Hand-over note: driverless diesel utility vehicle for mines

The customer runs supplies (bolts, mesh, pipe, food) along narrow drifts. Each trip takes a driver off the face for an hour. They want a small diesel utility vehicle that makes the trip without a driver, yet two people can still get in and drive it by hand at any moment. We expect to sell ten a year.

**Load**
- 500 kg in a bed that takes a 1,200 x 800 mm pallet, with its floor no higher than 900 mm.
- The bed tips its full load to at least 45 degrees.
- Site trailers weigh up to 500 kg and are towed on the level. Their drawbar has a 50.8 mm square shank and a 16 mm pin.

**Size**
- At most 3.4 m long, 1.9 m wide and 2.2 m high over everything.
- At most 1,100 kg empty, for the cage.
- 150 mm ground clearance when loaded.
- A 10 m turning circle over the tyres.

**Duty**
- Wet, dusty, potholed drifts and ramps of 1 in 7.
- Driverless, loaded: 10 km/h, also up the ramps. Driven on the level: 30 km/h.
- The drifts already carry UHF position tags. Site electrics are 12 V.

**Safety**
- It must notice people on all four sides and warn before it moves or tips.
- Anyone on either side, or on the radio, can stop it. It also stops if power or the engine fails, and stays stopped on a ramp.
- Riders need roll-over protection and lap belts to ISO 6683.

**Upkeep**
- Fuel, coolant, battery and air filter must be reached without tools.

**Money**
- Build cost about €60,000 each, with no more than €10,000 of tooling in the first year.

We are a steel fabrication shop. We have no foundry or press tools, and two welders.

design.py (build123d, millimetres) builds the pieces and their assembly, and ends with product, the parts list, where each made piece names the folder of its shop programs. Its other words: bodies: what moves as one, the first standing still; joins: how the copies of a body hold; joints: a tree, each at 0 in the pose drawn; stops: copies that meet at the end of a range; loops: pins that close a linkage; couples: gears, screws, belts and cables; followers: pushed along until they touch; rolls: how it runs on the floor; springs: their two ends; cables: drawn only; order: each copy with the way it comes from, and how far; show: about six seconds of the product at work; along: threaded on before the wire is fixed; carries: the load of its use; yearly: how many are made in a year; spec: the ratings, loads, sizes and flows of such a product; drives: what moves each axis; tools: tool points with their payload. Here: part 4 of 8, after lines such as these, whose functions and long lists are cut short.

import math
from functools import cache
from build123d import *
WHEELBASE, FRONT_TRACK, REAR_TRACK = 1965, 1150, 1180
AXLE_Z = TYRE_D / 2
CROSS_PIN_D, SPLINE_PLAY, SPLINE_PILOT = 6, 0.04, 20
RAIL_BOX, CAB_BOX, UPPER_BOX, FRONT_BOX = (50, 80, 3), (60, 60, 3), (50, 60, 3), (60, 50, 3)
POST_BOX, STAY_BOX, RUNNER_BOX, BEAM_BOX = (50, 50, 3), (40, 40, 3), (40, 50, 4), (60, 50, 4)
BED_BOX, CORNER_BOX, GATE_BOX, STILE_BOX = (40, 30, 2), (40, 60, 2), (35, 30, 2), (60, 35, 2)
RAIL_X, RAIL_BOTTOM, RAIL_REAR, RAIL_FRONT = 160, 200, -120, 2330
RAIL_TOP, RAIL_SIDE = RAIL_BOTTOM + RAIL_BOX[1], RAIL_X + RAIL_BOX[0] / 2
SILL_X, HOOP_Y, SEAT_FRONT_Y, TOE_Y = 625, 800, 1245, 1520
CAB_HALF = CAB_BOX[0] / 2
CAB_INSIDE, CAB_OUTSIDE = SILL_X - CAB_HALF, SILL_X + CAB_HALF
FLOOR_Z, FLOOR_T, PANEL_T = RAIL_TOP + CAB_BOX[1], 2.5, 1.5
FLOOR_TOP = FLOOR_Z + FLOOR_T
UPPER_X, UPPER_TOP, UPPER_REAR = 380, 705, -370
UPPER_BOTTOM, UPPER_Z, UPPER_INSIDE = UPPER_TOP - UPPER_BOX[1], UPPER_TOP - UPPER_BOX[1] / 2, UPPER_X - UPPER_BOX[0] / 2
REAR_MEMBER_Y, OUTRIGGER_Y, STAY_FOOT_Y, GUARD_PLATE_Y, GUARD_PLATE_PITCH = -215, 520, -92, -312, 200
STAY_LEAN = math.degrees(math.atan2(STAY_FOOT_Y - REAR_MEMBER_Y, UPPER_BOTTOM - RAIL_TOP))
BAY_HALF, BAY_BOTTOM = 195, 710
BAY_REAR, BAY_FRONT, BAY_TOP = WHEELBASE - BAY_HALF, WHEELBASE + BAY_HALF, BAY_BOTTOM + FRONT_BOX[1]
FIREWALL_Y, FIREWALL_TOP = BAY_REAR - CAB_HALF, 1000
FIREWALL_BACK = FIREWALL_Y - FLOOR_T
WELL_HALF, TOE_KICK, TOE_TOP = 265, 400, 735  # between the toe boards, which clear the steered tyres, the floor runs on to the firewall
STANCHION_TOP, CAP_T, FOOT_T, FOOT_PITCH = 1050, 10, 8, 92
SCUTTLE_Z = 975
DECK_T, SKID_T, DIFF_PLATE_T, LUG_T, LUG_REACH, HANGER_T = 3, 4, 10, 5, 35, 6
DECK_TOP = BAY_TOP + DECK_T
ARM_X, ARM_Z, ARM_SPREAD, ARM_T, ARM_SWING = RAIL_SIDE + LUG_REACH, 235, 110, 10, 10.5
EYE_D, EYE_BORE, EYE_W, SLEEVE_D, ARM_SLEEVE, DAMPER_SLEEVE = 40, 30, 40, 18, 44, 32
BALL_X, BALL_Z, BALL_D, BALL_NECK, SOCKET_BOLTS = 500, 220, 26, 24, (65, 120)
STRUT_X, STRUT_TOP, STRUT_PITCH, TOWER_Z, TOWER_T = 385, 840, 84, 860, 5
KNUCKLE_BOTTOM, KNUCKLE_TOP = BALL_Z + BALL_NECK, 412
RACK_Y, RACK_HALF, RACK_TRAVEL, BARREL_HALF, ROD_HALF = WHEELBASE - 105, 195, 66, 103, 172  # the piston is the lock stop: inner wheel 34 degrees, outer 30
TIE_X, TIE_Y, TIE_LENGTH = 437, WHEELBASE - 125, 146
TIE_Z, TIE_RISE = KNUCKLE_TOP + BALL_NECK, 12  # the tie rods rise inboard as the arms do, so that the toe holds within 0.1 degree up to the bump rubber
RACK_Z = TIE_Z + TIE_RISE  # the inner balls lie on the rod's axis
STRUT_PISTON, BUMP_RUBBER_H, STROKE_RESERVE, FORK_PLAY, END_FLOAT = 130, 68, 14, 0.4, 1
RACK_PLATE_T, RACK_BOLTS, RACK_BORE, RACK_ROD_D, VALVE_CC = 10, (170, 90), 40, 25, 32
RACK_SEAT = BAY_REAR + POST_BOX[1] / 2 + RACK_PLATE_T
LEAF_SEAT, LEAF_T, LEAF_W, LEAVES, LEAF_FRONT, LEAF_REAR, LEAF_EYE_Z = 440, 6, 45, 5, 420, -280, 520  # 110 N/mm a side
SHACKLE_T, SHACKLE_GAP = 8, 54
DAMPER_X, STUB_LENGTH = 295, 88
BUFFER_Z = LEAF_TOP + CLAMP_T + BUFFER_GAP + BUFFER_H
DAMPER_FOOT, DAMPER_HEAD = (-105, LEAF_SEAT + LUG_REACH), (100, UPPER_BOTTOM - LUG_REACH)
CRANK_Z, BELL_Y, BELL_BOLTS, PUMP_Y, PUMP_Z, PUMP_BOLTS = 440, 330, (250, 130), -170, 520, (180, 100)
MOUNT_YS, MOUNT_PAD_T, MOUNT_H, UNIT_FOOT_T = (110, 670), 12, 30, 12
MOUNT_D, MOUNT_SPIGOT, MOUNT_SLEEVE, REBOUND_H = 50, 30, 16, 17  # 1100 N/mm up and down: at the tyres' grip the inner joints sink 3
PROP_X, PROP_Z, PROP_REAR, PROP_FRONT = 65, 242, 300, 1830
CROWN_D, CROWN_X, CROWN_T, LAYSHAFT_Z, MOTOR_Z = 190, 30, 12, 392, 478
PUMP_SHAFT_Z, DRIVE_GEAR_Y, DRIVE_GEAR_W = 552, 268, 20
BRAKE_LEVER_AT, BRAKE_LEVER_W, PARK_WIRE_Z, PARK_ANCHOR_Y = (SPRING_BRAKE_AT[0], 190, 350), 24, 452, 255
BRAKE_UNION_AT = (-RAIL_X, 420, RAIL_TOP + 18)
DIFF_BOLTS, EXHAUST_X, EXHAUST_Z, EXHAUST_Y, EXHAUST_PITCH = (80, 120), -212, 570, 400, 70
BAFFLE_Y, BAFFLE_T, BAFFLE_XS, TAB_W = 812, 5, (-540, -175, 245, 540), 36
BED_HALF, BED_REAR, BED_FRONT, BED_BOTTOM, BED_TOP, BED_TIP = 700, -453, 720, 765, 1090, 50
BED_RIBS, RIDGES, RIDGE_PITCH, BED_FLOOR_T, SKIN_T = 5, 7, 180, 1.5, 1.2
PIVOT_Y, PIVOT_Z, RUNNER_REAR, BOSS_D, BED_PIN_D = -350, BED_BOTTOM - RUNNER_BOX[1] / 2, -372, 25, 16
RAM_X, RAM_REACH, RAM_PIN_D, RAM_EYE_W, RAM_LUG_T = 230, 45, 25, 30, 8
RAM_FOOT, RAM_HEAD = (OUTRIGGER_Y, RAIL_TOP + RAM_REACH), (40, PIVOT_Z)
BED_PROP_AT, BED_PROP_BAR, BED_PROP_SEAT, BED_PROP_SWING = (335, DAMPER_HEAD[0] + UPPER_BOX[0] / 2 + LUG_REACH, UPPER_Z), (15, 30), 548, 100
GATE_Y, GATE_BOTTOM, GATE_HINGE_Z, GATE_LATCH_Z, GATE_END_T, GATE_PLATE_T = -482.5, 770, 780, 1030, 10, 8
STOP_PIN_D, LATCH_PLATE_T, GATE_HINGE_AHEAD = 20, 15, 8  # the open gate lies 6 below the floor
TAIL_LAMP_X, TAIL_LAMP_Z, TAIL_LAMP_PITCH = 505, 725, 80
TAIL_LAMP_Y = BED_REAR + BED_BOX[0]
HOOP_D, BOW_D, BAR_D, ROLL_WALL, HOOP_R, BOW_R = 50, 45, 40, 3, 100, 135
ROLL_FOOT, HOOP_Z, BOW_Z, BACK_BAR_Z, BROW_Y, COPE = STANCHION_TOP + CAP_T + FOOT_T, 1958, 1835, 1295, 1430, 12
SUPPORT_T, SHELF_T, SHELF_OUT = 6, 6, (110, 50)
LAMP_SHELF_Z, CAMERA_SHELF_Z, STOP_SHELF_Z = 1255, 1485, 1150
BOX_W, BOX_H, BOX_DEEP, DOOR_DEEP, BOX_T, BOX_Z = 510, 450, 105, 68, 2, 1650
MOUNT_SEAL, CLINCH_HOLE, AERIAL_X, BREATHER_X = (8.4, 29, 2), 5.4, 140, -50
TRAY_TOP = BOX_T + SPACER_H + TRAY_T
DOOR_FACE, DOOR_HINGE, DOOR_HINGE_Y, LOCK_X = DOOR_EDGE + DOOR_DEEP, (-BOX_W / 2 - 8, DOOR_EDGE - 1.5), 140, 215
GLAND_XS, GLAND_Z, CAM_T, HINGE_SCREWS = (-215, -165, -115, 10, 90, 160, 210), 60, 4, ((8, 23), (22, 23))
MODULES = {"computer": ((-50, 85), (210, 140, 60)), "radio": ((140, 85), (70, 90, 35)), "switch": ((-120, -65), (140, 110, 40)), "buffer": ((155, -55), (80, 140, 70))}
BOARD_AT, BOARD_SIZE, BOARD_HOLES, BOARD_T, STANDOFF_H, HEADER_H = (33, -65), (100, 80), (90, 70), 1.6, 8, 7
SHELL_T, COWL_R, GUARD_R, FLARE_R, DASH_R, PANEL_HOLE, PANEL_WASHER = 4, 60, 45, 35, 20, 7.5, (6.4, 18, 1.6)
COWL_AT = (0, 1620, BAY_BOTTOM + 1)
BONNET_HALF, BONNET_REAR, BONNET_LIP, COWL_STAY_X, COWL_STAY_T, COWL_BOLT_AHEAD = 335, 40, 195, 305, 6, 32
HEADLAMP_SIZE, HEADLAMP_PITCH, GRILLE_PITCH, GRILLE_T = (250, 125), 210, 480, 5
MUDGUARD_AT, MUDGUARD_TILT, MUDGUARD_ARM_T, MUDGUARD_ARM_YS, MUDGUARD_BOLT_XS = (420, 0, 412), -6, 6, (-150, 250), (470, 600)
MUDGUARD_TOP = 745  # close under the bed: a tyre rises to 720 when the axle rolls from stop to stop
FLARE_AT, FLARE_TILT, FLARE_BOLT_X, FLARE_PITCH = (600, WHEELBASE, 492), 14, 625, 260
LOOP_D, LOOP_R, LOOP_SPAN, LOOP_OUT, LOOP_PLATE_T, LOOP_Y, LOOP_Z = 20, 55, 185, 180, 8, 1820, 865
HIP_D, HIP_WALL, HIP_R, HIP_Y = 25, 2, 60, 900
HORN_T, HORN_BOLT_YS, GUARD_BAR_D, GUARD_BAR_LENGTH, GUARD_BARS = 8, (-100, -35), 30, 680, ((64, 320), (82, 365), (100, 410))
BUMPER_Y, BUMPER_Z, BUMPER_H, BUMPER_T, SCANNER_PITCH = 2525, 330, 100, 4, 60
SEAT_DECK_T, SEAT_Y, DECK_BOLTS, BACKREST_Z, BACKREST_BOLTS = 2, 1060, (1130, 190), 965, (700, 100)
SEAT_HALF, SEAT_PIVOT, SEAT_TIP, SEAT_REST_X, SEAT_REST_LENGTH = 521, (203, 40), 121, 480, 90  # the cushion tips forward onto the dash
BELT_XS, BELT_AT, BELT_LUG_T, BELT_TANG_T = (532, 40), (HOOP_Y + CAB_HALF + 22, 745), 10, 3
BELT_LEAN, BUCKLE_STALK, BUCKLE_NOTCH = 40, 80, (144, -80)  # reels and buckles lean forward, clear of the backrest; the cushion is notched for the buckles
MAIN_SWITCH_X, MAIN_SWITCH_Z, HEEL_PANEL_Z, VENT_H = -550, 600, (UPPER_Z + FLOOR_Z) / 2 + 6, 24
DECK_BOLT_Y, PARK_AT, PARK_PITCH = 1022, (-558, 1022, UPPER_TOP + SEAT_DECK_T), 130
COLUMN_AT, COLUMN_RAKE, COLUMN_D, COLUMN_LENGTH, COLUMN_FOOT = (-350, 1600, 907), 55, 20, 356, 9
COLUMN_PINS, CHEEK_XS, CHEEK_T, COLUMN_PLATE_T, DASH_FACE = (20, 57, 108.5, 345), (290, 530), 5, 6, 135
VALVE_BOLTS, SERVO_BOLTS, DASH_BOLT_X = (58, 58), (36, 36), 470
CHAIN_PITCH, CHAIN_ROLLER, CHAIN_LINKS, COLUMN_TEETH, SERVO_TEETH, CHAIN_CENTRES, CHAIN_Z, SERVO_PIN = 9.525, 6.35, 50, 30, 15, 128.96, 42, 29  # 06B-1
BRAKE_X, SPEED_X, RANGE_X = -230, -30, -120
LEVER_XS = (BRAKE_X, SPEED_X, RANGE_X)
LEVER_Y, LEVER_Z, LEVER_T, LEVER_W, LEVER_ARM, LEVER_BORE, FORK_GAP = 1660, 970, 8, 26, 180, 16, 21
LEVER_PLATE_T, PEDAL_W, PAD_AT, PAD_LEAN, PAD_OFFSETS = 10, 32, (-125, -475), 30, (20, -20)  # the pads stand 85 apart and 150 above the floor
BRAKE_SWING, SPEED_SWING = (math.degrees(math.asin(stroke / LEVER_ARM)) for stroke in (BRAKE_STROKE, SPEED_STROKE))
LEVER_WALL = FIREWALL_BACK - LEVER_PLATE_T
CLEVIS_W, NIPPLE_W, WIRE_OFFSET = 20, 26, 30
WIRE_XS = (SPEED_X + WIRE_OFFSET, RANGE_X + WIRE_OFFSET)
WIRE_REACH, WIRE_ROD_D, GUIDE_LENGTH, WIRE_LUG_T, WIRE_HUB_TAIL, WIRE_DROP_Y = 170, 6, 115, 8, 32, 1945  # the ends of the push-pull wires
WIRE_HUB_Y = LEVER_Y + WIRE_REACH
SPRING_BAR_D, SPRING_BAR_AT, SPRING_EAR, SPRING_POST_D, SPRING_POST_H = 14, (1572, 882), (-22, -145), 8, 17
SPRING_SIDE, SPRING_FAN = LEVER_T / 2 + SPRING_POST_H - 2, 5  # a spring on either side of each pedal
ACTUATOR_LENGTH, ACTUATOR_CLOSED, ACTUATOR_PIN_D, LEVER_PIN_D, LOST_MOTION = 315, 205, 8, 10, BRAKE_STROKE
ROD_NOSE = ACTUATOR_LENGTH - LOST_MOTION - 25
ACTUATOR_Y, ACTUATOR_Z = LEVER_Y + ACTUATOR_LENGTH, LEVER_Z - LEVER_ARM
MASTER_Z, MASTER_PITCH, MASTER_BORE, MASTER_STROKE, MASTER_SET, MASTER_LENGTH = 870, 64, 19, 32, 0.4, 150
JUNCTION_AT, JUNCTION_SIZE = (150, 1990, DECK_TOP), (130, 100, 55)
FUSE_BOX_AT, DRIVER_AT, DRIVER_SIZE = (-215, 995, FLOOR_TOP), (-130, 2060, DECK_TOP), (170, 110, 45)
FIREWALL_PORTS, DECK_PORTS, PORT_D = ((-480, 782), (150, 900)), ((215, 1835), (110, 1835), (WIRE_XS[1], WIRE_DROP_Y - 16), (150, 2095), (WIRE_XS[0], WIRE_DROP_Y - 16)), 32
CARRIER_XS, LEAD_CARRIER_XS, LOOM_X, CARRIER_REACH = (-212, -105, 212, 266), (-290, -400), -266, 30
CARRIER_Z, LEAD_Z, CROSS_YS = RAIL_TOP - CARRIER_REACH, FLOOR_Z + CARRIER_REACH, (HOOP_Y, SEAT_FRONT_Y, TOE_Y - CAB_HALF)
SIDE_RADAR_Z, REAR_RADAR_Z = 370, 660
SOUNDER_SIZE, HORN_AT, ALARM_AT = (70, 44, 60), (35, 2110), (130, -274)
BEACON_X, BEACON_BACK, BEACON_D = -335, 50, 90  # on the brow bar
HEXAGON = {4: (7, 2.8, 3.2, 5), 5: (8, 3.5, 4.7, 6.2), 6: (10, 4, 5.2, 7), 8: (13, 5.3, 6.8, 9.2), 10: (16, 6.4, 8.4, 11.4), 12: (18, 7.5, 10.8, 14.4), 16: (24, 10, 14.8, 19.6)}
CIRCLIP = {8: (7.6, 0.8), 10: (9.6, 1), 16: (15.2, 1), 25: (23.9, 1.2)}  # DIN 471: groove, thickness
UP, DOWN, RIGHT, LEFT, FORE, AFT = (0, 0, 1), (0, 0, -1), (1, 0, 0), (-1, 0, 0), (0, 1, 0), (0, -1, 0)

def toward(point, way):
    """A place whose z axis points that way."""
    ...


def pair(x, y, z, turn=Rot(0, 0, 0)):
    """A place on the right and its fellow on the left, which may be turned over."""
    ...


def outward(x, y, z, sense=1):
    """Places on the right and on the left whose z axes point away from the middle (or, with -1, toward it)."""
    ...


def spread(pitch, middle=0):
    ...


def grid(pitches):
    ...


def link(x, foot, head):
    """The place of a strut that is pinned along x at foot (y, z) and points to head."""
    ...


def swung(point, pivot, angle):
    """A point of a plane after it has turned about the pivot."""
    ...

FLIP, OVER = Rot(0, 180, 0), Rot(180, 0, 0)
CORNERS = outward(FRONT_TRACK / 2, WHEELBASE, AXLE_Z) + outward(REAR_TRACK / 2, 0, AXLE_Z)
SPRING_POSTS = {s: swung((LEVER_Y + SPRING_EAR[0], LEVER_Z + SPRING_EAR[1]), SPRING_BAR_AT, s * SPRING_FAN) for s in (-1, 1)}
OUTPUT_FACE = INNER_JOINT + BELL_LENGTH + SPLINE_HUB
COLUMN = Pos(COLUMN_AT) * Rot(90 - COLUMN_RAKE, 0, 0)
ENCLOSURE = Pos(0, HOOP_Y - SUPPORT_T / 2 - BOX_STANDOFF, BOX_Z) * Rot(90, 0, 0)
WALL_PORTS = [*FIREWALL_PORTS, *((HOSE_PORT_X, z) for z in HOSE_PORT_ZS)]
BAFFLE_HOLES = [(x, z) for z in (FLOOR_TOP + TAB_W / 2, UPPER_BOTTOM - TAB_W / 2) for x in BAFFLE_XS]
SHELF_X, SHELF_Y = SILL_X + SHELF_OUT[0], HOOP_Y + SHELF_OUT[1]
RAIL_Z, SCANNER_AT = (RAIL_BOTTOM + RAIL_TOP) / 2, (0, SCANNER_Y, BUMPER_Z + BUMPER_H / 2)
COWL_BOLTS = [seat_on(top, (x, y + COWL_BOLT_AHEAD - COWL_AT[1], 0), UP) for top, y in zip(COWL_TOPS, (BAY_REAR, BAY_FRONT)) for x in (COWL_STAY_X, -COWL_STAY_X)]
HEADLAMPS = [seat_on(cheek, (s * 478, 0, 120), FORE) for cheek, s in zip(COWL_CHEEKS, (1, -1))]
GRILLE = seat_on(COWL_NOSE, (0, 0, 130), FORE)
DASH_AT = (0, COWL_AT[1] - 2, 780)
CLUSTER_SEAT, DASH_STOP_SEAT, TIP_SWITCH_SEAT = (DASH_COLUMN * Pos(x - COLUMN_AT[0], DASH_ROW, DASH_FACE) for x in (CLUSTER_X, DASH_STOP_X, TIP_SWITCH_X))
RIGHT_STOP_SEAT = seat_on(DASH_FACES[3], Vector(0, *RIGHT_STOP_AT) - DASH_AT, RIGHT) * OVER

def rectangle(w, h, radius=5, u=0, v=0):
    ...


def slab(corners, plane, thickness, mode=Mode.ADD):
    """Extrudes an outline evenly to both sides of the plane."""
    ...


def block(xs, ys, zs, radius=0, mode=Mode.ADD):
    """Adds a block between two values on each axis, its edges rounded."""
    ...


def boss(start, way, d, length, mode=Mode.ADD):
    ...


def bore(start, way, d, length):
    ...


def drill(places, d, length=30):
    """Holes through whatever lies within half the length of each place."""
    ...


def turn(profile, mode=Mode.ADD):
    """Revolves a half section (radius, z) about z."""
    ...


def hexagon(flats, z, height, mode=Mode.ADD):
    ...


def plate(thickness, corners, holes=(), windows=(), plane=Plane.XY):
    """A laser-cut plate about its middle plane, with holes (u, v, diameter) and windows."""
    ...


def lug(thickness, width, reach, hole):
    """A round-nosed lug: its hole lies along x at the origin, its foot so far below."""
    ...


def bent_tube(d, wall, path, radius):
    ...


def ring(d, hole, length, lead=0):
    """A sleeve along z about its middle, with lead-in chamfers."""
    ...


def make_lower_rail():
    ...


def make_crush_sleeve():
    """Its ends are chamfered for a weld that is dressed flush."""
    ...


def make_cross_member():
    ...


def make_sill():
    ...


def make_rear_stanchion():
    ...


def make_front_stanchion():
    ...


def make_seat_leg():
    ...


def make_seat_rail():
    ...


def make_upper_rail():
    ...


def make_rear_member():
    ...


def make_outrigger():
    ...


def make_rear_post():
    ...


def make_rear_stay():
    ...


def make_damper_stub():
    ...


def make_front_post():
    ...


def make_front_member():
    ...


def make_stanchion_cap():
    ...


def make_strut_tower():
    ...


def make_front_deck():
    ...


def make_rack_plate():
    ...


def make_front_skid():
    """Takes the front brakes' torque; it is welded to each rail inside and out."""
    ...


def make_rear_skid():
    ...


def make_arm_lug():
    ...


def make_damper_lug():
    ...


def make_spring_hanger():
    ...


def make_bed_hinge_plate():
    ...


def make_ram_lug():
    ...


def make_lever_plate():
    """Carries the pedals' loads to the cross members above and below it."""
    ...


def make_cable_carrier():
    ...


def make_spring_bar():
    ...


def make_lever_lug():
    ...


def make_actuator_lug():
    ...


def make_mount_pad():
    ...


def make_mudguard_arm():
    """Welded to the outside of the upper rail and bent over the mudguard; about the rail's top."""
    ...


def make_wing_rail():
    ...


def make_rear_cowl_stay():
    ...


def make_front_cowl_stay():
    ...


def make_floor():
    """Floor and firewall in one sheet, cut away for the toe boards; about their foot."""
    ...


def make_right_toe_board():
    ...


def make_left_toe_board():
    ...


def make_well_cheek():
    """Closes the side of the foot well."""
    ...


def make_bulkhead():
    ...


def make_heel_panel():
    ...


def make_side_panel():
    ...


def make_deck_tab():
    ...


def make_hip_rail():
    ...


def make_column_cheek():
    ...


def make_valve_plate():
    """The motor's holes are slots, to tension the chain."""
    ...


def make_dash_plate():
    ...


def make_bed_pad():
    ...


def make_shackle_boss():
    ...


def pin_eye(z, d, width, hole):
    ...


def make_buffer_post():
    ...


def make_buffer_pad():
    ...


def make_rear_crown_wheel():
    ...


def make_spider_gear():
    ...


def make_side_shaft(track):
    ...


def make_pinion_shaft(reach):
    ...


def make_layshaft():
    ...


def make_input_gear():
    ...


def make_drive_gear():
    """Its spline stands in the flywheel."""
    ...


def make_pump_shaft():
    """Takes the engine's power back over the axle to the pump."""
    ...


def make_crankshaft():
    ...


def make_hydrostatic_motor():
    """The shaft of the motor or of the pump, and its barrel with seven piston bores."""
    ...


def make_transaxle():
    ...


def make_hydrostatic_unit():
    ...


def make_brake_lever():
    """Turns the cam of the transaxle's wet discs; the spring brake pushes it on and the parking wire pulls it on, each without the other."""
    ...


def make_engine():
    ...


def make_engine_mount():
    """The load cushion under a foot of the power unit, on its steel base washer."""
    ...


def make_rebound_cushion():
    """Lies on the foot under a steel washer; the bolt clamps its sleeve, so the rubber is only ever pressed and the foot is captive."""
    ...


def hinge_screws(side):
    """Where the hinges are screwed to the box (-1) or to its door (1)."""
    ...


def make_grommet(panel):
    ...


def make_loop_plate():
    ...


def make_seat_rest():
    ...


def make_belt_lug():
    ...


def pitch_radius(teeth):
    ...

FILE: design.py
def chain_rollers():
    """Each roller's middle, from where the chain leaves the column's sprocket; the motor's lies at -x."""
    large, small = pitch_radius(COLUMN_TEETH), pitch_radius(SERVO_TEETH)
    lean = math.degrees(math.asin((large - small) / CHAIN_CENTRES))
    run, wrap = CHAIN_CENTRES * math.cos(math.radians(lean)) / CHAIN_PITCH, SERVO_TEETH * (0.5 - lean / 180)
    motor, rollers = Vector(-CHAIN_CENTRES, 0), []
    for k in range(CHAIN_LINKS):
        if k < run:
            rollers.append(Vector(-k * CHAIN_PITCH, large).rotate(Axis.Z, lean))
        elif k < run + wrap:
            rollers.append(motor + Vector(0, small).rotate(Axis.Z, lean + (k - run) * 360 / SERVO_TEETH))
        elif k < 2 * run + wrap:
            rollers.append(motor + Vector((k - run - wrap) * CHAIN_PITCH, -small).rotate(Axis.Z, -lean))
        else:
            rollers.append(Vector(0, -large).rotate(Axis.Z, (k - 2 * run - wrap) * 360 / COLUMN_TEETH - lean))
    return rollers


def make_chain():
    rollers = chain_rollers()
    with BuildPart() as chain:
        with BuildSketch(Plane.XY.offset(3), Plane.XY.offset(-5)):
            for grow, mode in ((4, Mode.ADD), (-4, Mode.SUBTRACT)):
                edge = [b + (c - a).normalized().rotate(Axis.Z, -90) * grow for a, b, c in zip(rollers[-1:] + rollers, rollers, rollers[1:] + rollers[:1])]
                Polygon(*edge, align=None, mode=mode)
        extrude(amount=2)
        with Locations(*rollers):
            Cylinder(CHAIN_ROLLER / 2, 12)
    return chain.part


def sprocket(teeth, roller, hole, hub_d, hub_end, pin_z, pin_d):
    """A sprocket about its teeth, with a gap toward the given roller."""
    radius, phase = pitch_radius(teeth), math.degrees(math.atan2(roller.Y, roller.X))
    with BuildPart() as wheel:
        with BuildSketch():
            Circle(radius + 3)
            with PolarLocations(radius, teeth, phase):
                Circle(CHAIN_ROLLER / 2 + 0.05, mode=Mode.SUBTRACT)
                Polygon((-1.3, -2.9), (3.5, -5.2), (3.5, 5.2), (-1.3, 2.9), align=None, mode=Mode.SUBTRACT)
        extrude(amount=2.65, both=True)
        boss((0, 0, 0), (0, 0, hub_end), hub_d, abs(hub_end))
        drill([Pos(0, 0, 0)], hole + 0.04, 60)
        drill([toward((0, 0, pin_z - CHAIN_Z), FORE)], pin_d, 50)
    return wheel.part


def make_column_sprocket():
    return sprocket(COLUMN_TEETH, chain_rollers()[-5], COLUMN_D, 40, 25, COLUMN_PINS[1], CROSS_PIN_D)


def make_motor_sprocket():
    return sprocket(SERVO_TEETH, chain_rollers()[16] + Vector(CHAIN_CENTRES, 0), 12, 30, -22, SERVO_PIN, 4)


def make_steering_wheel():
    top = COLUMN_FOOT + COLUMN_LENGTH - COLUMN_PINS[3]
    with BuildPart() as wheel:
        turn([(0, -18), (20, -18), (20, 10), (48, 20), (48, 56, 8), (0, 56)])
        turn(rectangle(28, 36, 10, 176, 60))
        for angle in (15, 165, 270):
            slab([(40, 28), (170, 55), (170, 66), (40, 42)], Plane.XZ.rotated((0, 0, angle)), 32)
        bore((0, 0, top), DOWN, COLUMN_D + 0.06, 50)
        drill([toward((0, 0, 0), FORE)], CROSS_PIN_D, 50)
    return wheel.part


def lever(width, path):
    """A flat lever about its pivot, whose last leg ends square."""
    with BuildPart() as arm:
        with BuildSketch(Plane.YZ):
            Circle(18)
            for a, b in zip(path, path[1:]):
                with Locations(Pos(*a) * Rot(0, 0, math.degrees(math.atan2(b[1] - a[1], b[0] - a[0])))):
                    Circle(width / 2)
                    Rectangle(math.dist(a, b), width, align=(Align.MIN, Align.CENTER))
            Circle(LEVER_BORE / 2, mode=Mode.SUBTRACT)
            with Locations((0, -LEVER_ARM)):
                Circle(ACTUATOR_PIN_D / 2 + 0.1, mode=Mode.SUBTRACT)
        extrude(amount=LEVER_T / 2, both=True)
    return arm.part


def make_pedal_arm():
    """Its heel rests on the lever plate; its ear takes the return springs."""
    wall, (y, z) = LEVER_WALL - LEVER_Y, SPRING_EAR
    with BuildPart() as arm:
        add(lever(PEDAL_W, [(0, 0), (0, -LEVER_ARM), (-30, -LEVER_ARM - 50), swung((PAD_AT[0] + 25, PAD_AT[1]), PAD_AT, -PAD_LEAN), PAD_AT]))
        slab([(12, -8), (wall, 22, 4), (wall, 42, 4), (4, 14)], Plane.YZ, LEVER_T)
        slab(rectangle(40, 32, 9, y + 6, z), Plane.YZ, LEVER_T)
        drill([toward((0, u - LEVER_Y, v - LEVER_Z), RIGHT) for u, v in SPRING_POSTS.values()], 6)
    return arm.part


def make_pedal_spring():
    """An open hook round the spring bar and a closed eye; it pulls with 42 N at rest and 100 N at full travel, and one of the two returns the pedal."""
    wire, radius, shank = 2.5, 12.5, 25
    hook, eye = radius - (wire + SPRING_BAR_D) / 2, math.dist(SPRING_BAR_AT, SPRING_POSTS[1]) - radius + (wire + SPRING_POST_D) / 2
    with BuildPart() as spring:
        turn([(radius + s * (wire / 2 + 0.1), z) for s, z in ((-1, shank), (1, shank), (1, eye - radius), (-1, eye - radius))])
        add(bent_tube(wire, 0, [(0, radius, shank + 1), (0, radius, hook - radius), (0, -radius, hook - radius), (0, -radius, hook + 4)], radius - 0.2))
        with Locations(toward((0, 0, eye), RIGHT)):
            Torus(radius, wire / 2)
        block(spread(2), (0, radius), spread(2, eye - radius - 0.5))
    return spring.part


def make_spring_post():
    with BuildPart() as post:
        boss((0, 0, 0), DOWN, 6, LEVER_T)
        boss((0, 0, 0), UP, SPRING_POST_D, SPRING_POST_H)
        hexagon(14, SPRING_POST_H, 4)
    return post.part


def make_wire_nipple():
    """The eye on the end of a wire's rod, about the wire's hub."""
    with BuildPart() as eye:
        boss((CLEVIS_W / 2 + 0.2 - WIRE_OFFSET, 0, WIRE_REACH), RIGHT, 14, NIPPLE_W - 0.4)
        boss((0, 0, WIRE_REACH), DOWN, 10, 15)
        drill([toward((0, 0, WIRE_REACH), RIGHT)], ACTUATOR_PIN_D + 0.1, 2 * NIPPLE_W)
        bore((0, 0, WIRE_REACH - 6), DOWN, WIRE_ROD_D, 9)
    return eye.part


def make_wire_hub():
    """Swaged on the wire's sheath; the guide tube swivels in its nose."""
    seat = 2 - WIRE_LUG_T - 4
    with BuildPart() as hub:
        turn([(0, 2), (6, 2), (6, seat), (5, seat), (5, -WIRE_HUB_TAIL), (0, -WIRE_HUB_TAIL)])
        hexagon(17, seat - 6, 6)
        Sphere(5.05, mode=Mode.SUBTRACT)
    return hub.part


def make_wire_guide():
    with BuildPart() as guide:
        Sphere(5)
        boss((0, 0, 0), UP, WIRE_ROD_D + 2.4, GUIDE_LENGTH)
        bore((0, 0, 6), UP, WIRE_ROD_D + 0.1, GUIDE_LENGTH)
    return guide.part


def make_wire_rod():
    """Swaged on the wire's core, which never leaves the guide tube."""
    with BuildPart() as rod:
        boss((0, 0, WIRE_REACH - 6), DOWN, WIRE_ROD_D, GUIDE_LENGTH)
    return rod.part


def make_wire_lug():
    return lug(WIRE_LUG_T, 24, ACTUATOR_Z - DECK_TOP, 12)


def make_brake_union():
    with BuildPart() as union:
        hexagon(14, 0, 6)
        boss((0, 0, 0), DOWN, 10, 20)
        drill([Pos(0, 0, 0)], 6.2, 50)
    return union.part


def make_pedal_pad():
    return plate(SKID_T, rectangle(75, 60, 10), [(x, y, 9) for x, y in grid((16, 30))])


def make_range_lever():
    knee, tip = ((COLUMN * Pos(0, 0, z)).position for z in (50, 260))
    return lever(LEVER_W, [(0, -LEVER_ARM), (0, 0), (knee.Y - LEVER_Y, knee.Z - LEVER_Z), (tip.Y - LEVER_Y, tip.Z - LEVER_Z)])


def make_lever_grip():
    with BuildPart() as grip:
        turn([(0, -45), (17, -45), (22, 20, 16), (0, 20)])
        block(spread(LEVER_T - 0.6), spread(LEVER_W - 0.6), (-45, 0), mode=Mode.SUBTRACT)
    return grip.part


def make_lever_bush():
    hole, seat, half = LEVER_PIN_D / 2 + 0.06, LEVER_BORE / 2 + 0.03, FORK_GAP / 2 - 0.4
    with BuildPart() as bush:
        turn([(hole, -half), (seat - 0.5, -half), (seat, 0.5 - half), (seat, LEVER_T / 2), (10.5, LEVER_T / 2), (10.5, half), (hole + 0.5, half), (hole, half - 0.5)])
    return bush.part


def make_actuator():
    with BuildPart() as housing:
        slab(rectangle(44, 82, 21, 0, 19), Plane.XY.offset(31), 30)
        boss((0, 0, 45), UP, 33, ACTUATOR_CLOSED - 72)
        boss((0, 38, 45), UP, 36, 60)  # motor
        block(spread(FORK_GAP - 1), spread(18), (0, 17))
        pin_eye(0, 20, FORK_GAP - 1, ACTUATOR_PIN_D + 0.2)
        bore((0, 0, 44), UP, 19.1, ACTUATOR_CLOSED)
    return housing.part

def actuator_fork(root):
    block(spread(CLEVIS_W), spread(20), (root, ACTUATOR_LENGTH + 10))
    block(spread(LEVER_T + 0.6), spread(30), (root + 5, ACTUATOR_LENGTH + 10), mode=Mode.SUBTRACT)
    drill([toward((0, 0, ACTUATOR_LENGTH), RIGHT)], ACTUATOR_PIN_D + 0.1)


def make_actuator_rod():
    """It only pulls: its fork slides into it, so that a rider can always press the pedal further."""
    with BuildPart() as rod:
        boss((0, 0, ROD_NOSE), DOWN, 19, ACTUATOR_CLOSED - 69)
        bore((0, 0, ROD_NOSE), DOWN, 10.1, 20)
        bore((0, 0, ROD_NOSE - 20), DOWN, 14.1, LOST_MOTION + 16)
    return rod.part


def make_sliding_fork():
    with BuildPart() as fork:
        actuator_fork(ROD_NOSE + LOST_MOTION)
        boss((0, 0, ROD_NOSE - 20), UP, 10, LOST_MOTION + 20)
        boss((0, 0, ROD_NOSE - 20), DOWN, 14, 15)
    return fork.part


def make_range_rod():
    with BuildPart() as rod:
        boss((0, 0, ROD_NOSE), DOWN, 19, ACTUATOR_CLOSED - 69)
        actuator_fork(ROD_NOSE)
    return rod.part


def make_master_cylinder():
    with BuildPart() as body:
        slab(rectangle(MASTER_PITCH + 22, 42, 14), Plane.XZ.offset(-8), 16)
        boss((0, 0, 0), FORE, 36, MASTER_LENGTH)
        for y in (85, 130):  # the rear and the front circuit each have a chamber, fed from its own half of the reservoir
            boss((0, y, 10), UP, 22, 28)
        block(spread(50), (68, MASTER_LENGTH), (36, 88), 8)
        bore((0, 0, 0), FORE, 10.1, 10)
        bore((0, 7 - MASTER_SET, 0), FORE, MASTER_BORE + 0.1, MASTER_STROKE + 29)
        drill([toward((x, 0, 0), FORE) for x in spread(MASTER_PITCH)], 8, 32)
    return body.part


def make_master_piston():
    reach = FIREWALL_Y - LEVER_Y - PEDAL_W / 2
    with BuildPart() as piston:
        turn([(0, -36), (MASTER_BORE / 2, -36), (MASTER_BORE / 2, -7), (5, -7), (5, reach, 4), (0, reach)])
    return piston.part


# Standard parts

@cache
def make_bolt(d, length):
    flats, head, *_ = HEXAGON[d]
    with BuildPart() as bolt:
        hexagon(flats, 0, head)
        boss((0, 0, 0), DOWN, d, length)
    return bolt.part


@cache
def make_cap_screw(d, length):
    with BuildPart() as screw:
        boss((0, 0, 0), UP, 1.5 * d + 1, d)
        boss((0, 0, 0), DOWN, d, length)
        hexagon(0.8 * d, d / 2, d / 2, Mode.SUBTRACT)
    return screw.part


@cache
def make_lock_nut(d):
    flats, _, height, overall = HEXAGON[d]
    with BuildPart() as nut:
        hexagon(flats, 0, height)
        turn([(0, height), (0.47 * flats, height), (0.4 * flats, overall), (0, overall)])
        bore((0, 0, 0), UP, d, overall)
    return nut.part


@cache
def make_thin_nut(d, flats, height):
    with BuildPart() as nut:
        hexagon(flats, 0, height)
        bore((0, 0, 0), UP, d, height)
    return nut.part


@cache
def make_washer(hole, d, thickness):
    with BuildPart() as washer:
        boss((0, 0, 0), UP, d, thickness)
        bore((0, 0, 0), UP, hole, thickness)
    return washer.part


@cache
def make_clevis_pin(d, grip):
    """A headed pin with a DIN 471 groove, about the middle of what it passes through."""
    groove, clip = CIRCLIP[d]
    back, tip = -grip / 2 - clip - 0.1, -grip / 2 - clip - 3
    with BuildPart() as pin:
        turn([(0, tip), (d / 2 - 1, tip), (d / 2, tip + 1), (d / 2, back), (groove / 2, back), (groove / 2, -grip / 2), (d / 2, -grip / 2),
              (d / 2, grip / 2), (0.7 * d, grip / 2), (0.7 * d, grip / 2 + 4), (0, grip / 2 + 4)])
    return pin.part


@cache
def make_circlip(d):
    groove, thickness = CIRCLIP[d]
    width = 1 + d / 12
    with BuildPart() as clip:
        with BuildSketch():
            with Locations((0, 0.2 * width)):
                Circle(groove / 2 + 0.8 * width)
            with Locations(*[(x, -groove / 2 - 0.6 * width) for x in spread(2.4 * width)]):
                Circle(0.9 * width)
                Circle(0.35 * width, mode=Mode.SUBTRACT)
            Circle(groove / 2, mode=Mode.SUBTRACT)
            Rectangle(width, d, align=(Align.CENTER, Align.MAX), mode=Mode.SUBTRACT)
        extrude(amount=thickness)
    return clip.part


def make_spring_pin(d, length):
    return ring(d, 0.6 * d, length, 0.3)


# Places that several pieces share

def copies(piece, places):
    return [place * piece for place in places]


def astride(places, gap, thickness):
    """The two lugs of a fork at each place, side by side along its x."""
    return [place * Pos(x, 0, 0) for place in places for x in spread(gap + thickness)]


def raised(places, z):
    return [place * Pos(0, 0, z) for place in places]


def behind(places, thickness):
    """Places on the far side of a wall, looking the other way."""
    return [place * Pos(0, 0, -thickness) * OVER for place in places]


def heads(places, grip):
    """Bolts along the z of each place, which is the middle of what they clamp."""
    return raised(places, grip / 2)


def nuts(places, grip):
    return behind(places, grip / 2)


def on(places, points, z=0, turned=Rot(0, 0, 0)):
    """A pattern of points (x, y) at each place."""
    return [place * Pos(x, y, z) * turned for place in places for x, y in points]


def row(pitch):
    return [(x, 0) for x in spread(pitch)]


def file(pitch):
    return [(0, y) for y in spread(pitch)]


QUARTER, HALF_TURN, ACROSS = Rot(0, 0, 90), Rot(0, 0, 180), Rot(90, 0, 0)
ARM_PIVOTS = [Plane((s * ARM_X, y, ARM_Z), x_dir=FORE, z_dir=(s, 0, 0)).location for s in (1, -1) for y in spread(2 * ARM_SPREAD, WHEELBASE)]
ARM_AXES = [toward(place.position, FORE if place.position.Y > WHEELBASE else AFT) for place in ARM_PIVOTS]
ARM_FORK, DAMPER_FORK = ARM_SLEEVE + FORK_PLAY, DAMPER_SLEEVE + FORK_PLAY  # the bolts draw the lugs onto the sleeves
ARM_GRIP, DAMPER_GRIP, LEAF_GRIP, SHACKLE_GRIP = ARM_FORK + 2 * LUG_T, DAMPER_FORK + 2 * LUG_T, UPPER_BOX[0] + 2 * HANGER_T, SHACKLE_GAP + 2 * SHACKLE_T
STRUTS, BALLS = pair(STRUT_X, WHEELBASE, KNUCKLE_TOP), pair(BALL_X, WHEELBASE, BALL_Z, HALF_TURN)
STRUT_FEET = pair(STRUT_X, WHEELBASE, KNUCKLE_TOP, HALF_TURN)
RACK_BALLS = outward(RACK_HALF, RACK_Y, RACK_Z)
TIE_WAYS = [Vector(s * (TIE_X - RACK_HALF), TIE_Y - RACK_Y, -TIE_RISE).normalized() for s in (1, -1)]
TIE_RODS = [Plane((s * (RACK_HALF + TIE_X) / 2, (RACK_Y + TIE_Y) / 2, (RACK_Z + TIE_Z) / 2), x_dir=way.cross(Vector(UP)), z_dir=way).location for s, way in zip((1, -1), TIE_WAYS)]
TIE_BALLS = [toward((s * TIE_X, TIE_Y, TIE_Z), DOWN) for s in (1, -1)]
TIE_ENDS = [Plane(ball.position, x_dir=-way, z_dir=way.cross(way.cross(Vector(UP)))).location for ball, way in zip(TIE_BALLS, TIE_WAYS)]
DAMPERS, RAM = [link(s * DAMPER_X, DAMPER_FOOT, DAMPER_HEAD) for s in (1, -1)], link(RAM_X, RAM_FOOT, RAM_HEAD)
DAMPER_FEET, DAMPER_HEADS = outward(DAMPER_X, *DAMPER_FOOT, -1), outward(DAMPER_X, *DAMPER_HEAD)
BUFFERS = pair(UPPER_X, 0, BUFFER_Z)
LEAF_BOLTS, SHACKLE_PIVOTS = outward(UPPER_X, LEAF_FRONT, LEAF_EYE_Z), outward(UPPER_X, LEAF_REAR, UPPER_Z)
SHACKLE_BOLTS = outward(UPPER_X, LEAF_REAR, LEAF_EYE_Z) + SHACKLE_PIVOTS
FEET = [Pos(x, y, STANCHION_TOP) for y in (HOOP_Y, BAY_REAR) for x in (SILL_X, -SILL_X)]
MOUNTS = [Pos(x, y, RAIL_TOP + MOUNT_PAD_T) for y in MOUNT_YS for x in (RAIL_X, -RAIL_X)]
OUTPUTS = [corner * Pos(0, 0, -OUTPUT_FACE) for corner in CORNERS]
PROP_ENDS = [Pos(PROP_X, PROP_REAR, PROP_Z) * Rot(-90, 0, 0), Pos(PROP_X, PROP_FRONT, PROP_Z) * ACROSS]
CRANK = Pos(0, BELL_Y, CRANK_Z) * Rot(-90, 0, 0)
SILENCER = Pos(EXHAUST_X, EXHAUST_Y, EXHAUST_Z) * ACROSS
BED_PINS, BED_GRIP = outward(UPPER_X, PIVOT_Y, PIVOT_Z), UPPER_BOX[0] + 2 * HANGER_T + END_FLOAT
RAM_PINS, RAM_GRIP = [outward(RAM_X, *at)[0] for at in (RAM_FOOT, RAM_HEAD)], RAM_EYE_W + 1 + 2 * RAM_LUG_T + END_FLOAT
PROP_PIN, PROP_GRIP = outward(*BED_PROP_AT, -1)[0], BED_PROP_BAR[0] + 1 + 2 * LUG_T + END_FLOAT
RIB_YS = [BED_REAR + BED_BOX[0] / 2 + k * (BED_FRONT - BED_REAR - BED_BOX[0]) / (BED_RIBS - 1) for k in range(BED_RIBS)]
RAIL_ZS = (BED_BOTTOM + BED_BOX[1] / 2, BED_TOP - BED_BOX[1] / 2)
TAIL_LAMPS = [Pos(x, TAIL_LAMP_Y, TAIL_LAMP_Z) * ACROSS for x in (TAIL_LAMP_X, -TAIL_LAMP_X)]
LATCHES = outward(BED_HALF + LATCH_PLATE_T, GATE_Y, GATE_LATCH_Z)
LEVERS = [Pos(x, LEVER_Y, LEVER_Z) for x in LEVER_XS]
ACTUATORS = [link(x, (ACTUATOR_Y, ACTUATOR_Z), (LEVER_Y, ACTUATOR_Z)) for x in LEVER_XS]
LEVER_PINS, ACTUATOR_PINS, FORK_PINS = ([outward(x, y, z)[0] for x in LEVER_XS] for y, z in ((LEVER_Y, LEVER_Z), (ACTUATOR_Y, ACTUATOR_Z), (LEVER_Y, ACTUATOR_Z)))
FORK_GRIP, CLEVIS_GRIP, WIRE_GRIP = (width + END_FLOAT for width in (FORK_GAP + 2 * LUG_T, CLEVIS_W, CLEVIS_W + NIPPLE_W))
WIRE_PINS = [place * Pos(0, 0, NIPPLE_W / 2) * OVER for place in FORK_PINS[1:]]
WIRE_ENDS = [link(x, (WIRE_HUB_Y, ACTUATOR_Z), (LEVER_Y, ACTUATOR_Z)) for x in WIRE_XS]
PEDAL_SPRINGS = [link(x + s * SPRING_SIDE, SPRING_BAR_AT, post) for x in LEVER_XS[:2] for s, post in SPRING_POSTS.items()]
PEDAL_REACH = (PEDAL_W / 2 + (LEVER_Z - MASTER_Z + 9) * math.sin(math.radians(SPEED_SWING))) / math.cos(math.radians(SPEED_SWING))
PEDAL_STOP = toward((SPEED_X, LEVER_Y + PEDAL_REACH + HEXAGON[10][1], MASTER_Z), AFT)
CARRIERS = [Pos(x, y, CARRIER_Z) * OVER for y in CROSS_YS for x in CARRIER_XS] + [Pos(x, HOOP_Y - 15, LEAD_Z) for x in LEAD_CARRIER_XS] + [Pos(LOOM_X, y, CARRIER_Z) * OVER for y in CROSS_YS]
SERVO = COLUMN * Pos(-CHAIN_CENTRES, 0, 0)
SHELVES = [Plane((s * SILL_X, HOOP_Y, z), x_dir=(s * SHELF_OUT[0], SHELF_OUT[1], 0), z_dir=UP).location for s, z in ((1, LAMP_SHELF_Z), (-1, LAMP_SHELF_Z), (-1, CAMERA_SHELF_Z), (-1, STOP_SHELF_Z))]
WORK_LAMPS, CAMERA, STOP_STATION = pair(SHELF_X, SHELF_Y, LAMP_SHELF_Z + SHELF_T / 2), Pos(-SHELF_X, SHELF_Y, CAMERA_SHELF_Z + SHELF_T / 2), Pos(-SHELF_X, SHELF_Y, STOP_SHELF_Z - SHELF_T / 2)
CLUSTER, DASH_STOP = Pos(DASH_AT) * CLUSTER_SEAT, Pos(DASH_AT) * DASH_STOP_SEAT
DOOR = ENCLOSURE * Pos(0, 0, DOOR_FACE) * OVER
PAN_CORNERS = [Pos(x, y) * Rot(0, 0, angle) for (x, y), angle in zip(grid((BOX_W, BOX_H)), (180, 90, 270, 0))]
DOOR_HINGES = [ENCLOSURE * Pos(DOOR_HINGE[0], y, DOOR_HINGE[1]) for y in spread(2 * DOOR_HINGE_Y)]
GLANDS = [ENCLOSURE * Pos(x, -BOX_H / 2, GLAND_Z) * ACROSS for x in GLAND_XS]
AERIAL, BREATHER = ENCLOSURE * toward((AERIAL_X, BOX_H / 2, GLAND_Z), FORE), ENCLOSURE * toward((BREATHER_X, -BOX_H / 2, GLAND_Z), AFT)
BOX_SCREWS, DOOR_SCREWS = ([ENCLOSURE * toward((-BOX_W / 2, y, z), LEFT) for y, z in hinge_screws(side)] for side in (-1, 1))
LOCK, TRAY = ENCLOSURE * Pos(LOCK_X, 0, DOOR_FACE), ENCLOSURE * Pos(0, 0, TRAY_TOP)
LOCK_CAM = ENCLOSURE * Pos(LOCK_X, 0, BOX_DEEP) * OVER
BOARD, BACKREST = TRAY * Pos(*BOARD_AT, STANDOFF_H), Pos(0, HOOP_Y + CAB_HALF, BACKREST_Z)
SEAT = Pos(0, SEAT_Y, UPPER_TOP + SEAT_DECK_T)
SEAT_PIVOTS = [SEAT * place for place in outward(SEAT_HALF, *SEAT_PIVOT)]
REELS, BUCKLES = ([Plane((s * (x + BELT_LUG_T / 2), *BELT_AT), x_dir=FORE, z_dir=RIGHT).location * Pos(0, 0, (s - 1) * BELT_TANG_T / 2) * Rot(0, 0, -BELT_LEAN) for s in (1, -1)] for x in BELT_XS)
MAIN_SWITCH = Pos(MAIN_SWITCH_X, SEAT_FRONT_Y + CAB_HALF, MAIN_SWITCH_Z) * Rot(-90, 0, 0)
UNITS = {**{name: (TRAY * Pos(at), size) for name, (at, size) in MODULES.items()},
         "junction box": (Pos(JUNCTION_AT), JUNCTION_SIZE), "fuse box": (Pos(FUSE_BOX_AT), JUNCTION_SIZE), "driver": (Pos(DRIVER_AT), DRIVER_SIZE)}
MUDGUARD_BOLTS = [Pos(s * x, y, MUDGUARD_TOP - SHELL_T) * OVER for s in (1, -1) for x in MUDGUARD_BOLT_XS for y in MUDGUARD_ARM_YS]
FLARE_BOLTS = on(pair(FLARE_BOLT_X, WHEELBASE, BAY_BOTTOM - SHELL_T), file(FLARE_PITCH), 0, OVER)
LAMP_SEATS, GRILLE_SEAT, LOOP_SEAT = [Pos(COWL_AT) * lamp for lamp in HEADLAMPS], Pos(COWL_AT) * GRILLE, outward(CAB_OUTSIDE + LOOP_PLATE_T, LOOP_Y, LOOP_Z)[0]
LAMP_BOLTS, LOOP_BOLTS = on(LAMP_SEATS, row(HEADLAMP_PITCH), -SHELL_T, OVER), on([LOOP_SEAT], file(LOOP_SPAN), -LOOP_PLATE_T, OVER)
DASH_BOLTS = on([COLUMN * Pos(-COLUMN_AT[0], 0, DASH_FACE)], row(2 * DASH_BOLT_X))
HORN_BOLTS = [place for y in HORN_BOLT_YS for place in outward(RAIL_X, RAIL_FRONT + y, RAIL_Z)]
GUARD_PADS = on([Pos(0, REAR_MEMBER_Y, UPPER_TOP)], row(GUARD_PLATE_PITCH), MOUNT_PAD_T, QUARTER)
BONNET_BOLTS = [Pos(COWL_AT) * seat * Pos(0, 0, SHELL_T) for seat in COWL_BOLTS]
BAFFLE_BOLTS = [Pos(x, BAFFLE_Y + BAFFLE_T / 2, z) * Rot(-90, 0, 0) for x, z in BAFFLE_HOLES]
RADARS = [Pos(0, BUMPER_Y - BUMPER_T, BUMPER_Z) * Rot(-90, 0, 0), Pos(0, GUARD_PLATE_Y + DECK_T / 2, REAR_RADAR_Z) * ACROSS, *outward(CAB_OUTSIDE, (HOOP_Y + SEAT_FRONT_Y) / 2, SIDE_RADAR_Z)]
SOUNDERS = [Pos(*HORN_AT, DECK_TOP), Pos(*ALARM_AT, UPPER_TOP + MOUNT_PAD_T) * OVER]
BEACON = Pos(BEACON_X, BROW_Y - BEACON_BACK, BOW_Z + BAR_D / 2 + SHELF_T)
RIGHT_STOP, TIP_SWITCH = Pos(DASH_AT) * RIGHT_STOP_SEAT, Pos(DASH_AT) * TIP_SWITCH_SEAT


if __name__ == "__main__":
    assembly = Compound(children=[
        *copies(make_lower_rail(), pair(RAIL_X, (RAIL_REAR + RAIL_FRONT) / 2, RAIL_Z)),  # Lower rail
        *copies(make_cross_member(), [Pos(0, y, FLOOR_Z - CAB_HALF) for y in CROSS_YS]),  # Cross member
        *copies(make_sill(), pair(SILL_X, (TOE_Y + HOOP_Y - CAB_HALF) / 2, FLOOR_Z - CAB_HALF)),  # Sill
        *copies(make_rear_stanchion(), pair(SILL_X, HOOP_Y, (FLOOR_Z + STANCHION_TOP) / 2)),  # Rear stanchion
        *copies(make_seat_leg(), pair(SILL_X, SEAT_FRONT_Y, (FLOOR_Z + UPPER_BOTTOM) / 2)),  # Seat leg
        *copies(make_seat_rail(), pair(SILL_X, (HOOP_Y + SEAT_FRONT_Y) / 2 + CAB_HALF, UPPER_Z)),  # Seat rail
        *copies(make_front_post(), [Pos(x, WHEELBASE + y, (RAIL_TOP + BAY_BOTTOM) / 2) for x, y in grid((2 * RAIL_X, 2 * BAY_HALF))]),  # Front post
        *copies(make_front_member(), [Pos(0, y, (BAY_BOTTOM + BAY_TOP) / 2) for y in (BAY_REAR, BAY_FRONT)]),  # Front member
        *copies(make_front_stanchion(), pair(SILL_X, BAY_REAR, (BAY_TOP + STANCHION_TOP) / 2)),  # Front stanchion
        Pos(0, TOE_Y, FLOOR_Z) * make_floor(),  # Floor-1
        Pos(0, TOE_Y, FLOOR_Z) * make_right_toe_board(),  # Right toe board-1
        Pos(0, TOE_Y, FLOOR_Z) * make_left_toe_board(),  # Left toe board-1
        *copies(make_well_cheek(), pair(WELL_HALF - FLOOR_T / 2, TOE_Y, FLOOR_TOP)),  # Well cheek
        *copies(make_cross_member(), [Pos(0, y, UPPER_Z) for y in (HOOP_Y, SEAT_FRONT_Y)] + [Pos(0, HOOP_Y - SEAT_DECK_T, BACKREST_Z), Pos(0, BAY_REAR, SCUTTLE_Z)]),  # Cross member
        *copies(make_outrigger(), pair(RAIL_SIDE + (UPPER_X - RAIL_X) / 2, OUTRIGGER_Y, RAIL_TOP - UPPER_BOX[1] / 2)),  # Outrigger
        *copies(make_rear_post(), pair(UPPER_X, OUTRIGGER_Y, (RAIL_TOP + UPPER_BOTTOM) / 2)),  # Rear post
        *copies(make_upper_rail(), pair(UPPER_X, (UPPER_REAR + HOOP_Y - CAB_HALF) / 2, UPPER_Z)),  # Upper rail
        Pos(0, REAR_MEMBER_Y, UPPER_Z) * make_rear_member(),  # Rear member-1
        *copies(make_rear_stay(), [place * Rot(STAY_LEAN, 0, 0) for place in pair(RAIL_X, (STAY_FOOT_Y + REAR_MEMBER_Y) / 2, (RAIL_TOP + UPPER_BOTTOM) / 2)]),  # Rear stay
        *copies(make_damper_stub(), pair(UPPER_INSIDE - STUB_LENGTH / 2, DAMPER_HEAD[0], UPPER_Z)),  # Damper stub
        *copies(make_buffer_post(), pair(UPPER_X, 0, (UPPER_BOTTOM + BUFFER_Z + MOUNT_PAD_T) / 2)),  # Buffer post
        *copies(make_buffer_pad(), raised(BUFFERS, MOUNT_PAD_T / 2)),  # Buffer pad
        *copies(make_shackle_boss(), SHACKLE_PIVOTS),  # Shackle boss
        *copies(make_crush_sleeve(), HORN_BOLTS),  # Crush sleeve
        *copies(make_stanchion_cap(), raised(FEET, CAP_T / 2)),  # Stanchion cap
        *copies(make_strut_tower(), pair(STRUT_X, WHEELBASE, BAY_TOP + TOWER_T / 2)),  # Strut tower
        Pos(0, RACK_SEAT - RACK_PLATE_T / 2, RACK_Z) * make_rack_plate(),  # Rack plate-1
        Pos(0, WHEELBASE, BAY_TOP + DECK_T / 2) * make_front_deck(),  # Front deck-1
        Pos(0, WHEELBASE, RAIL_BOTTOM - DIFF_PLATE_T / 2) * make_front_skid(),  # Front skid-1
        Pos(0, BELL_Y, RAIL_BOTTOM - SKID_T / 2) * make_rear_skid(),  # Rear skid-1
        *copies(make_arm_lug(), astride(ARM_PIVOTS, ARM_FORK, LUG_T)),  # Arm lug
        *copies(make_damper_lug(), astride([place * OVER for place in pair(DAMPER_X, *DAMPER_HEAD)], DAMPER_FORK, LUG_T)),  # Damper lug
        *copies(make_spring_hanger(), astride([place * OVER for place in pair(UPPER_X, LEAF_FRONT, LEAF_EYE_Z)], UPPER_BOX[0], HANGER_T)),  # Spring hanger
        *copies(make_bed_hinge_plate(), astride(pair(UPPER_X, PIVOT_Y, PIVOT_Z), UPPER_BOX[0], HANGER_T)),  # Bed hinge plate
        *copies(make_ram_lug(), astride([Pos(RAM_X, *RAM_FOOT)], RAM_EYE_W + 1, RAM_LUG_T)),  # Ram lug
        *copies(make_mount_pad(), raised(MOUNTS + GUARD_PADS, -MOUNT_PAD_T / 2) + [Pos(BRAKE_UNION_AT) * ACROSS * QUARTER]),  # Mount pad
        *copies(make_mudguard_arm(), [place for y in MUDGUARD_ARM_YS for place in pair(UPPER_X, y, UPPER_TOP, HALF_TURN)]),  # Mudguard arm
        *copies(make_wing_rail(), pair(FLARE_BOLT_X, WHEELBASE, BAY_BOTTOM + HANGER_T / 2)),  # Wing rail
        *copies(make_rear_cowl_stay(), pair(COWL_STAY_X, BAY_REAR, SCUTTLE_Z + CAB_HALF)),  # Rear cowl stay
        *copies(make_front_cowl_stay(), pair(COWL_STAY_X, BAY_FRONT, BAY_TOP)),  # Front cowl stay
        Pos(0, FIREWALL_BACK - LEVER_PLATE_T / 2, LEVER_Z) * make_lever_plate(),  # Lever plate-1
        *copies(make_lever_lug(), astride([place * ACROSS for place in LEVERS], FORK_GAP, LUG_T)),  # Lever lug
        *copies(make_actuator_lug(), astride([Pos(x, ACTUATOR_Y, ACTUATOR_Z) for x in LEVER_XS], FORK_GAP, LUG_T)),  # Actuator lug
        *copies(make_wire_lug(), [Pos(x, WIRE_HUB_Y + 2 + WIRE_LUG_T / 2, ACTUATOR_Z) * QUARTER for x in WIRE_XS]),  # Wire lug
        *copies(make_column_cheek(), [place for x in CHEEK_XS for place in pair(x, *COLUMN_AT[1:])]),  # Column cheek
        toward((0, *SPRING_BAR_AT), RIGHT) * make_spring_bar(),  # Spring bar-1
        Pos(CAB_OUTSIDE + LOOP_PLATE_T / 2, LOOP_Y, LOOP_Z) * make_loop_plate(),  # Loop plate-1
        *copies(make_cable_carrier(), [place * QUARTER for place in CARRIERS]),  # Cable carrier
        COLUMN * Pos(0, 0, -COLUMN_PLATE_T / 2) * make_valve_plate(),  # Valve plate-1
        *copies(make_dash_plate(), [COLUMN * Pos(x, 0, DASH_FACE - SHELL_T - COLUMN_PLATE_T / 2) * Rot(0, 0, angle) for x, angle in ((0, 0), (-2 * COLUMN_AT[0], 180))]),  # Dash plate
        *copies(make_deck_tab(), [Pos(x, DECK_BOLT_Y + y, UPPER_TOP - HANGER_T / 2) for x, y in grid(DECK_BOLTS)]),  # Deck tab
        *copies(make_hip_rail(), pair(SILL_X, HIP_Y, UPPER_TOP)),  # Hip rail
        BACKREST * Pos(0, -SEAT_DECK_T / 2, 0) * make_bulkhead(),  # Bulkhead-1
        Pos(0, SEAT_FRONT_Y + CAB_HALF + PANEL_T / 2, HEEL_PANEL_Z) * make_heel_panel(),  # Heel panel-1
        *copies(make_side_panel(), pair(CAB_OUTSIDE + PANEL_T / 2, (HOOP_Y + SEAT_FRONT_Y) / 2, (UPPER_TOP + RAIL_TOP) / 2)),  # Side panel
        *copies(make_seat_rest(), pair(SEAT_REST_X, HOOP_Y + CAB_HALF + SEAT_REST_LENGTH / 2, UPPER_TOP - STAY_BOX[1] / 2)),  # Seat rest
        *copies(make_belt_lug(), [place for x in BELT_XS for place in pair(x, *BELT_AT)]),  # Belt lug
        *copies(make_bed_pad(), pair(UPPER_X, 650, (UPPER_TOP + BED_BOTTOM - RUNNER_BOX[1]) / 2)),  # Bed pad
        *copies(make_grommet(FLOOR_T), [toward((x, FIREWALL_Y, z), AFT) for x, z in WALL_PORTS]),  # Firewall grommet
        *copies(make_grommet(DECK_T), [Pos(x, y, BAY_TOP) for x, y in DECK_PORTS] + [place * ACROSS * Pos(0, 0, -DECK_T / 2) for place in CARRIERS]),  # Deck grommet
        *copies(make_engine_mount(), MOUNTS),  # Engine mount
        Pos(0, 0, AXLE_Z) * make_transaxle(),  # Transaxle-1
        outward(0, 0, AXLE_Z)[0] * make_rear_crown_wheel(),  # Rear crown wheel-1
        *copies(make_spider_gear(), [toward((0, 0, AXLE_Z), way) for way in (FORE, AFT)]),  # Rear spider gear
        *copies(make_side_shaft(REAR_TRACK), OUTPUTS[2:]),  # Rear side shaft
        PROP_ENDS[0] * make_pinion_shaft(PROP_REAR),  # Rear pinion shaft-1
        toward((0, PUMP_Y, LAYSHAFT_Z), AFT) * make_layshaft(),  # Layshaft-1
        Pos(0, PUMP_Y, MOTOR_Z) * ACROSS * make_input_gear(),  # Input gear-1
        CRANK * make_drive_gear(),  # Drive gear-1

        Pos(0, PUMP_Y, PUMP_SHAFT_Z) * ACROSS * make_pump_shaft(),  # Pump shaft-1
        Pos(BRAKE_LEVER_AT) * make_brake_lever(),  # Brake lever-1
        Pos(0, BELL_Y, CRANK_Z) * make_engine(),  # Engine-1
        CRANK * make_crankshaft(),  # Crankshaft-1
        *copies(make_bolt(10, 30), [toward((x, BELL_Y - 12, CRANK_Z + z), AFT) for x, z in grid(BELL_BOLTS)]),  # Bolt M10 x 30, thread lock
        *copies(make_rebound_cushion(), MOUNTS),  # Rebound cushion
        *copies(make_bolt(10, 70), raised(MOUNTS, MOUNT_H + UNIT_FOOT_T + REBOUND_H)),  # Mount bolt, thread lock
        Pos(0, PUMP_Y, PUMP_Z) * make_hydrostatic_unit(),  # Hydrostatic unit-1
        Pos(0, PUMP_Y, MOTOR_Z) * ACROSS * OVER * make_hydrostatic_motor(),  # Hydrostatic motor-1
        Pos(0, PUMP_Y, PUMP_SHAFT_Z) * ACROSS * OVER * make_hydrostatic_motor(),  # Pump rotor-1
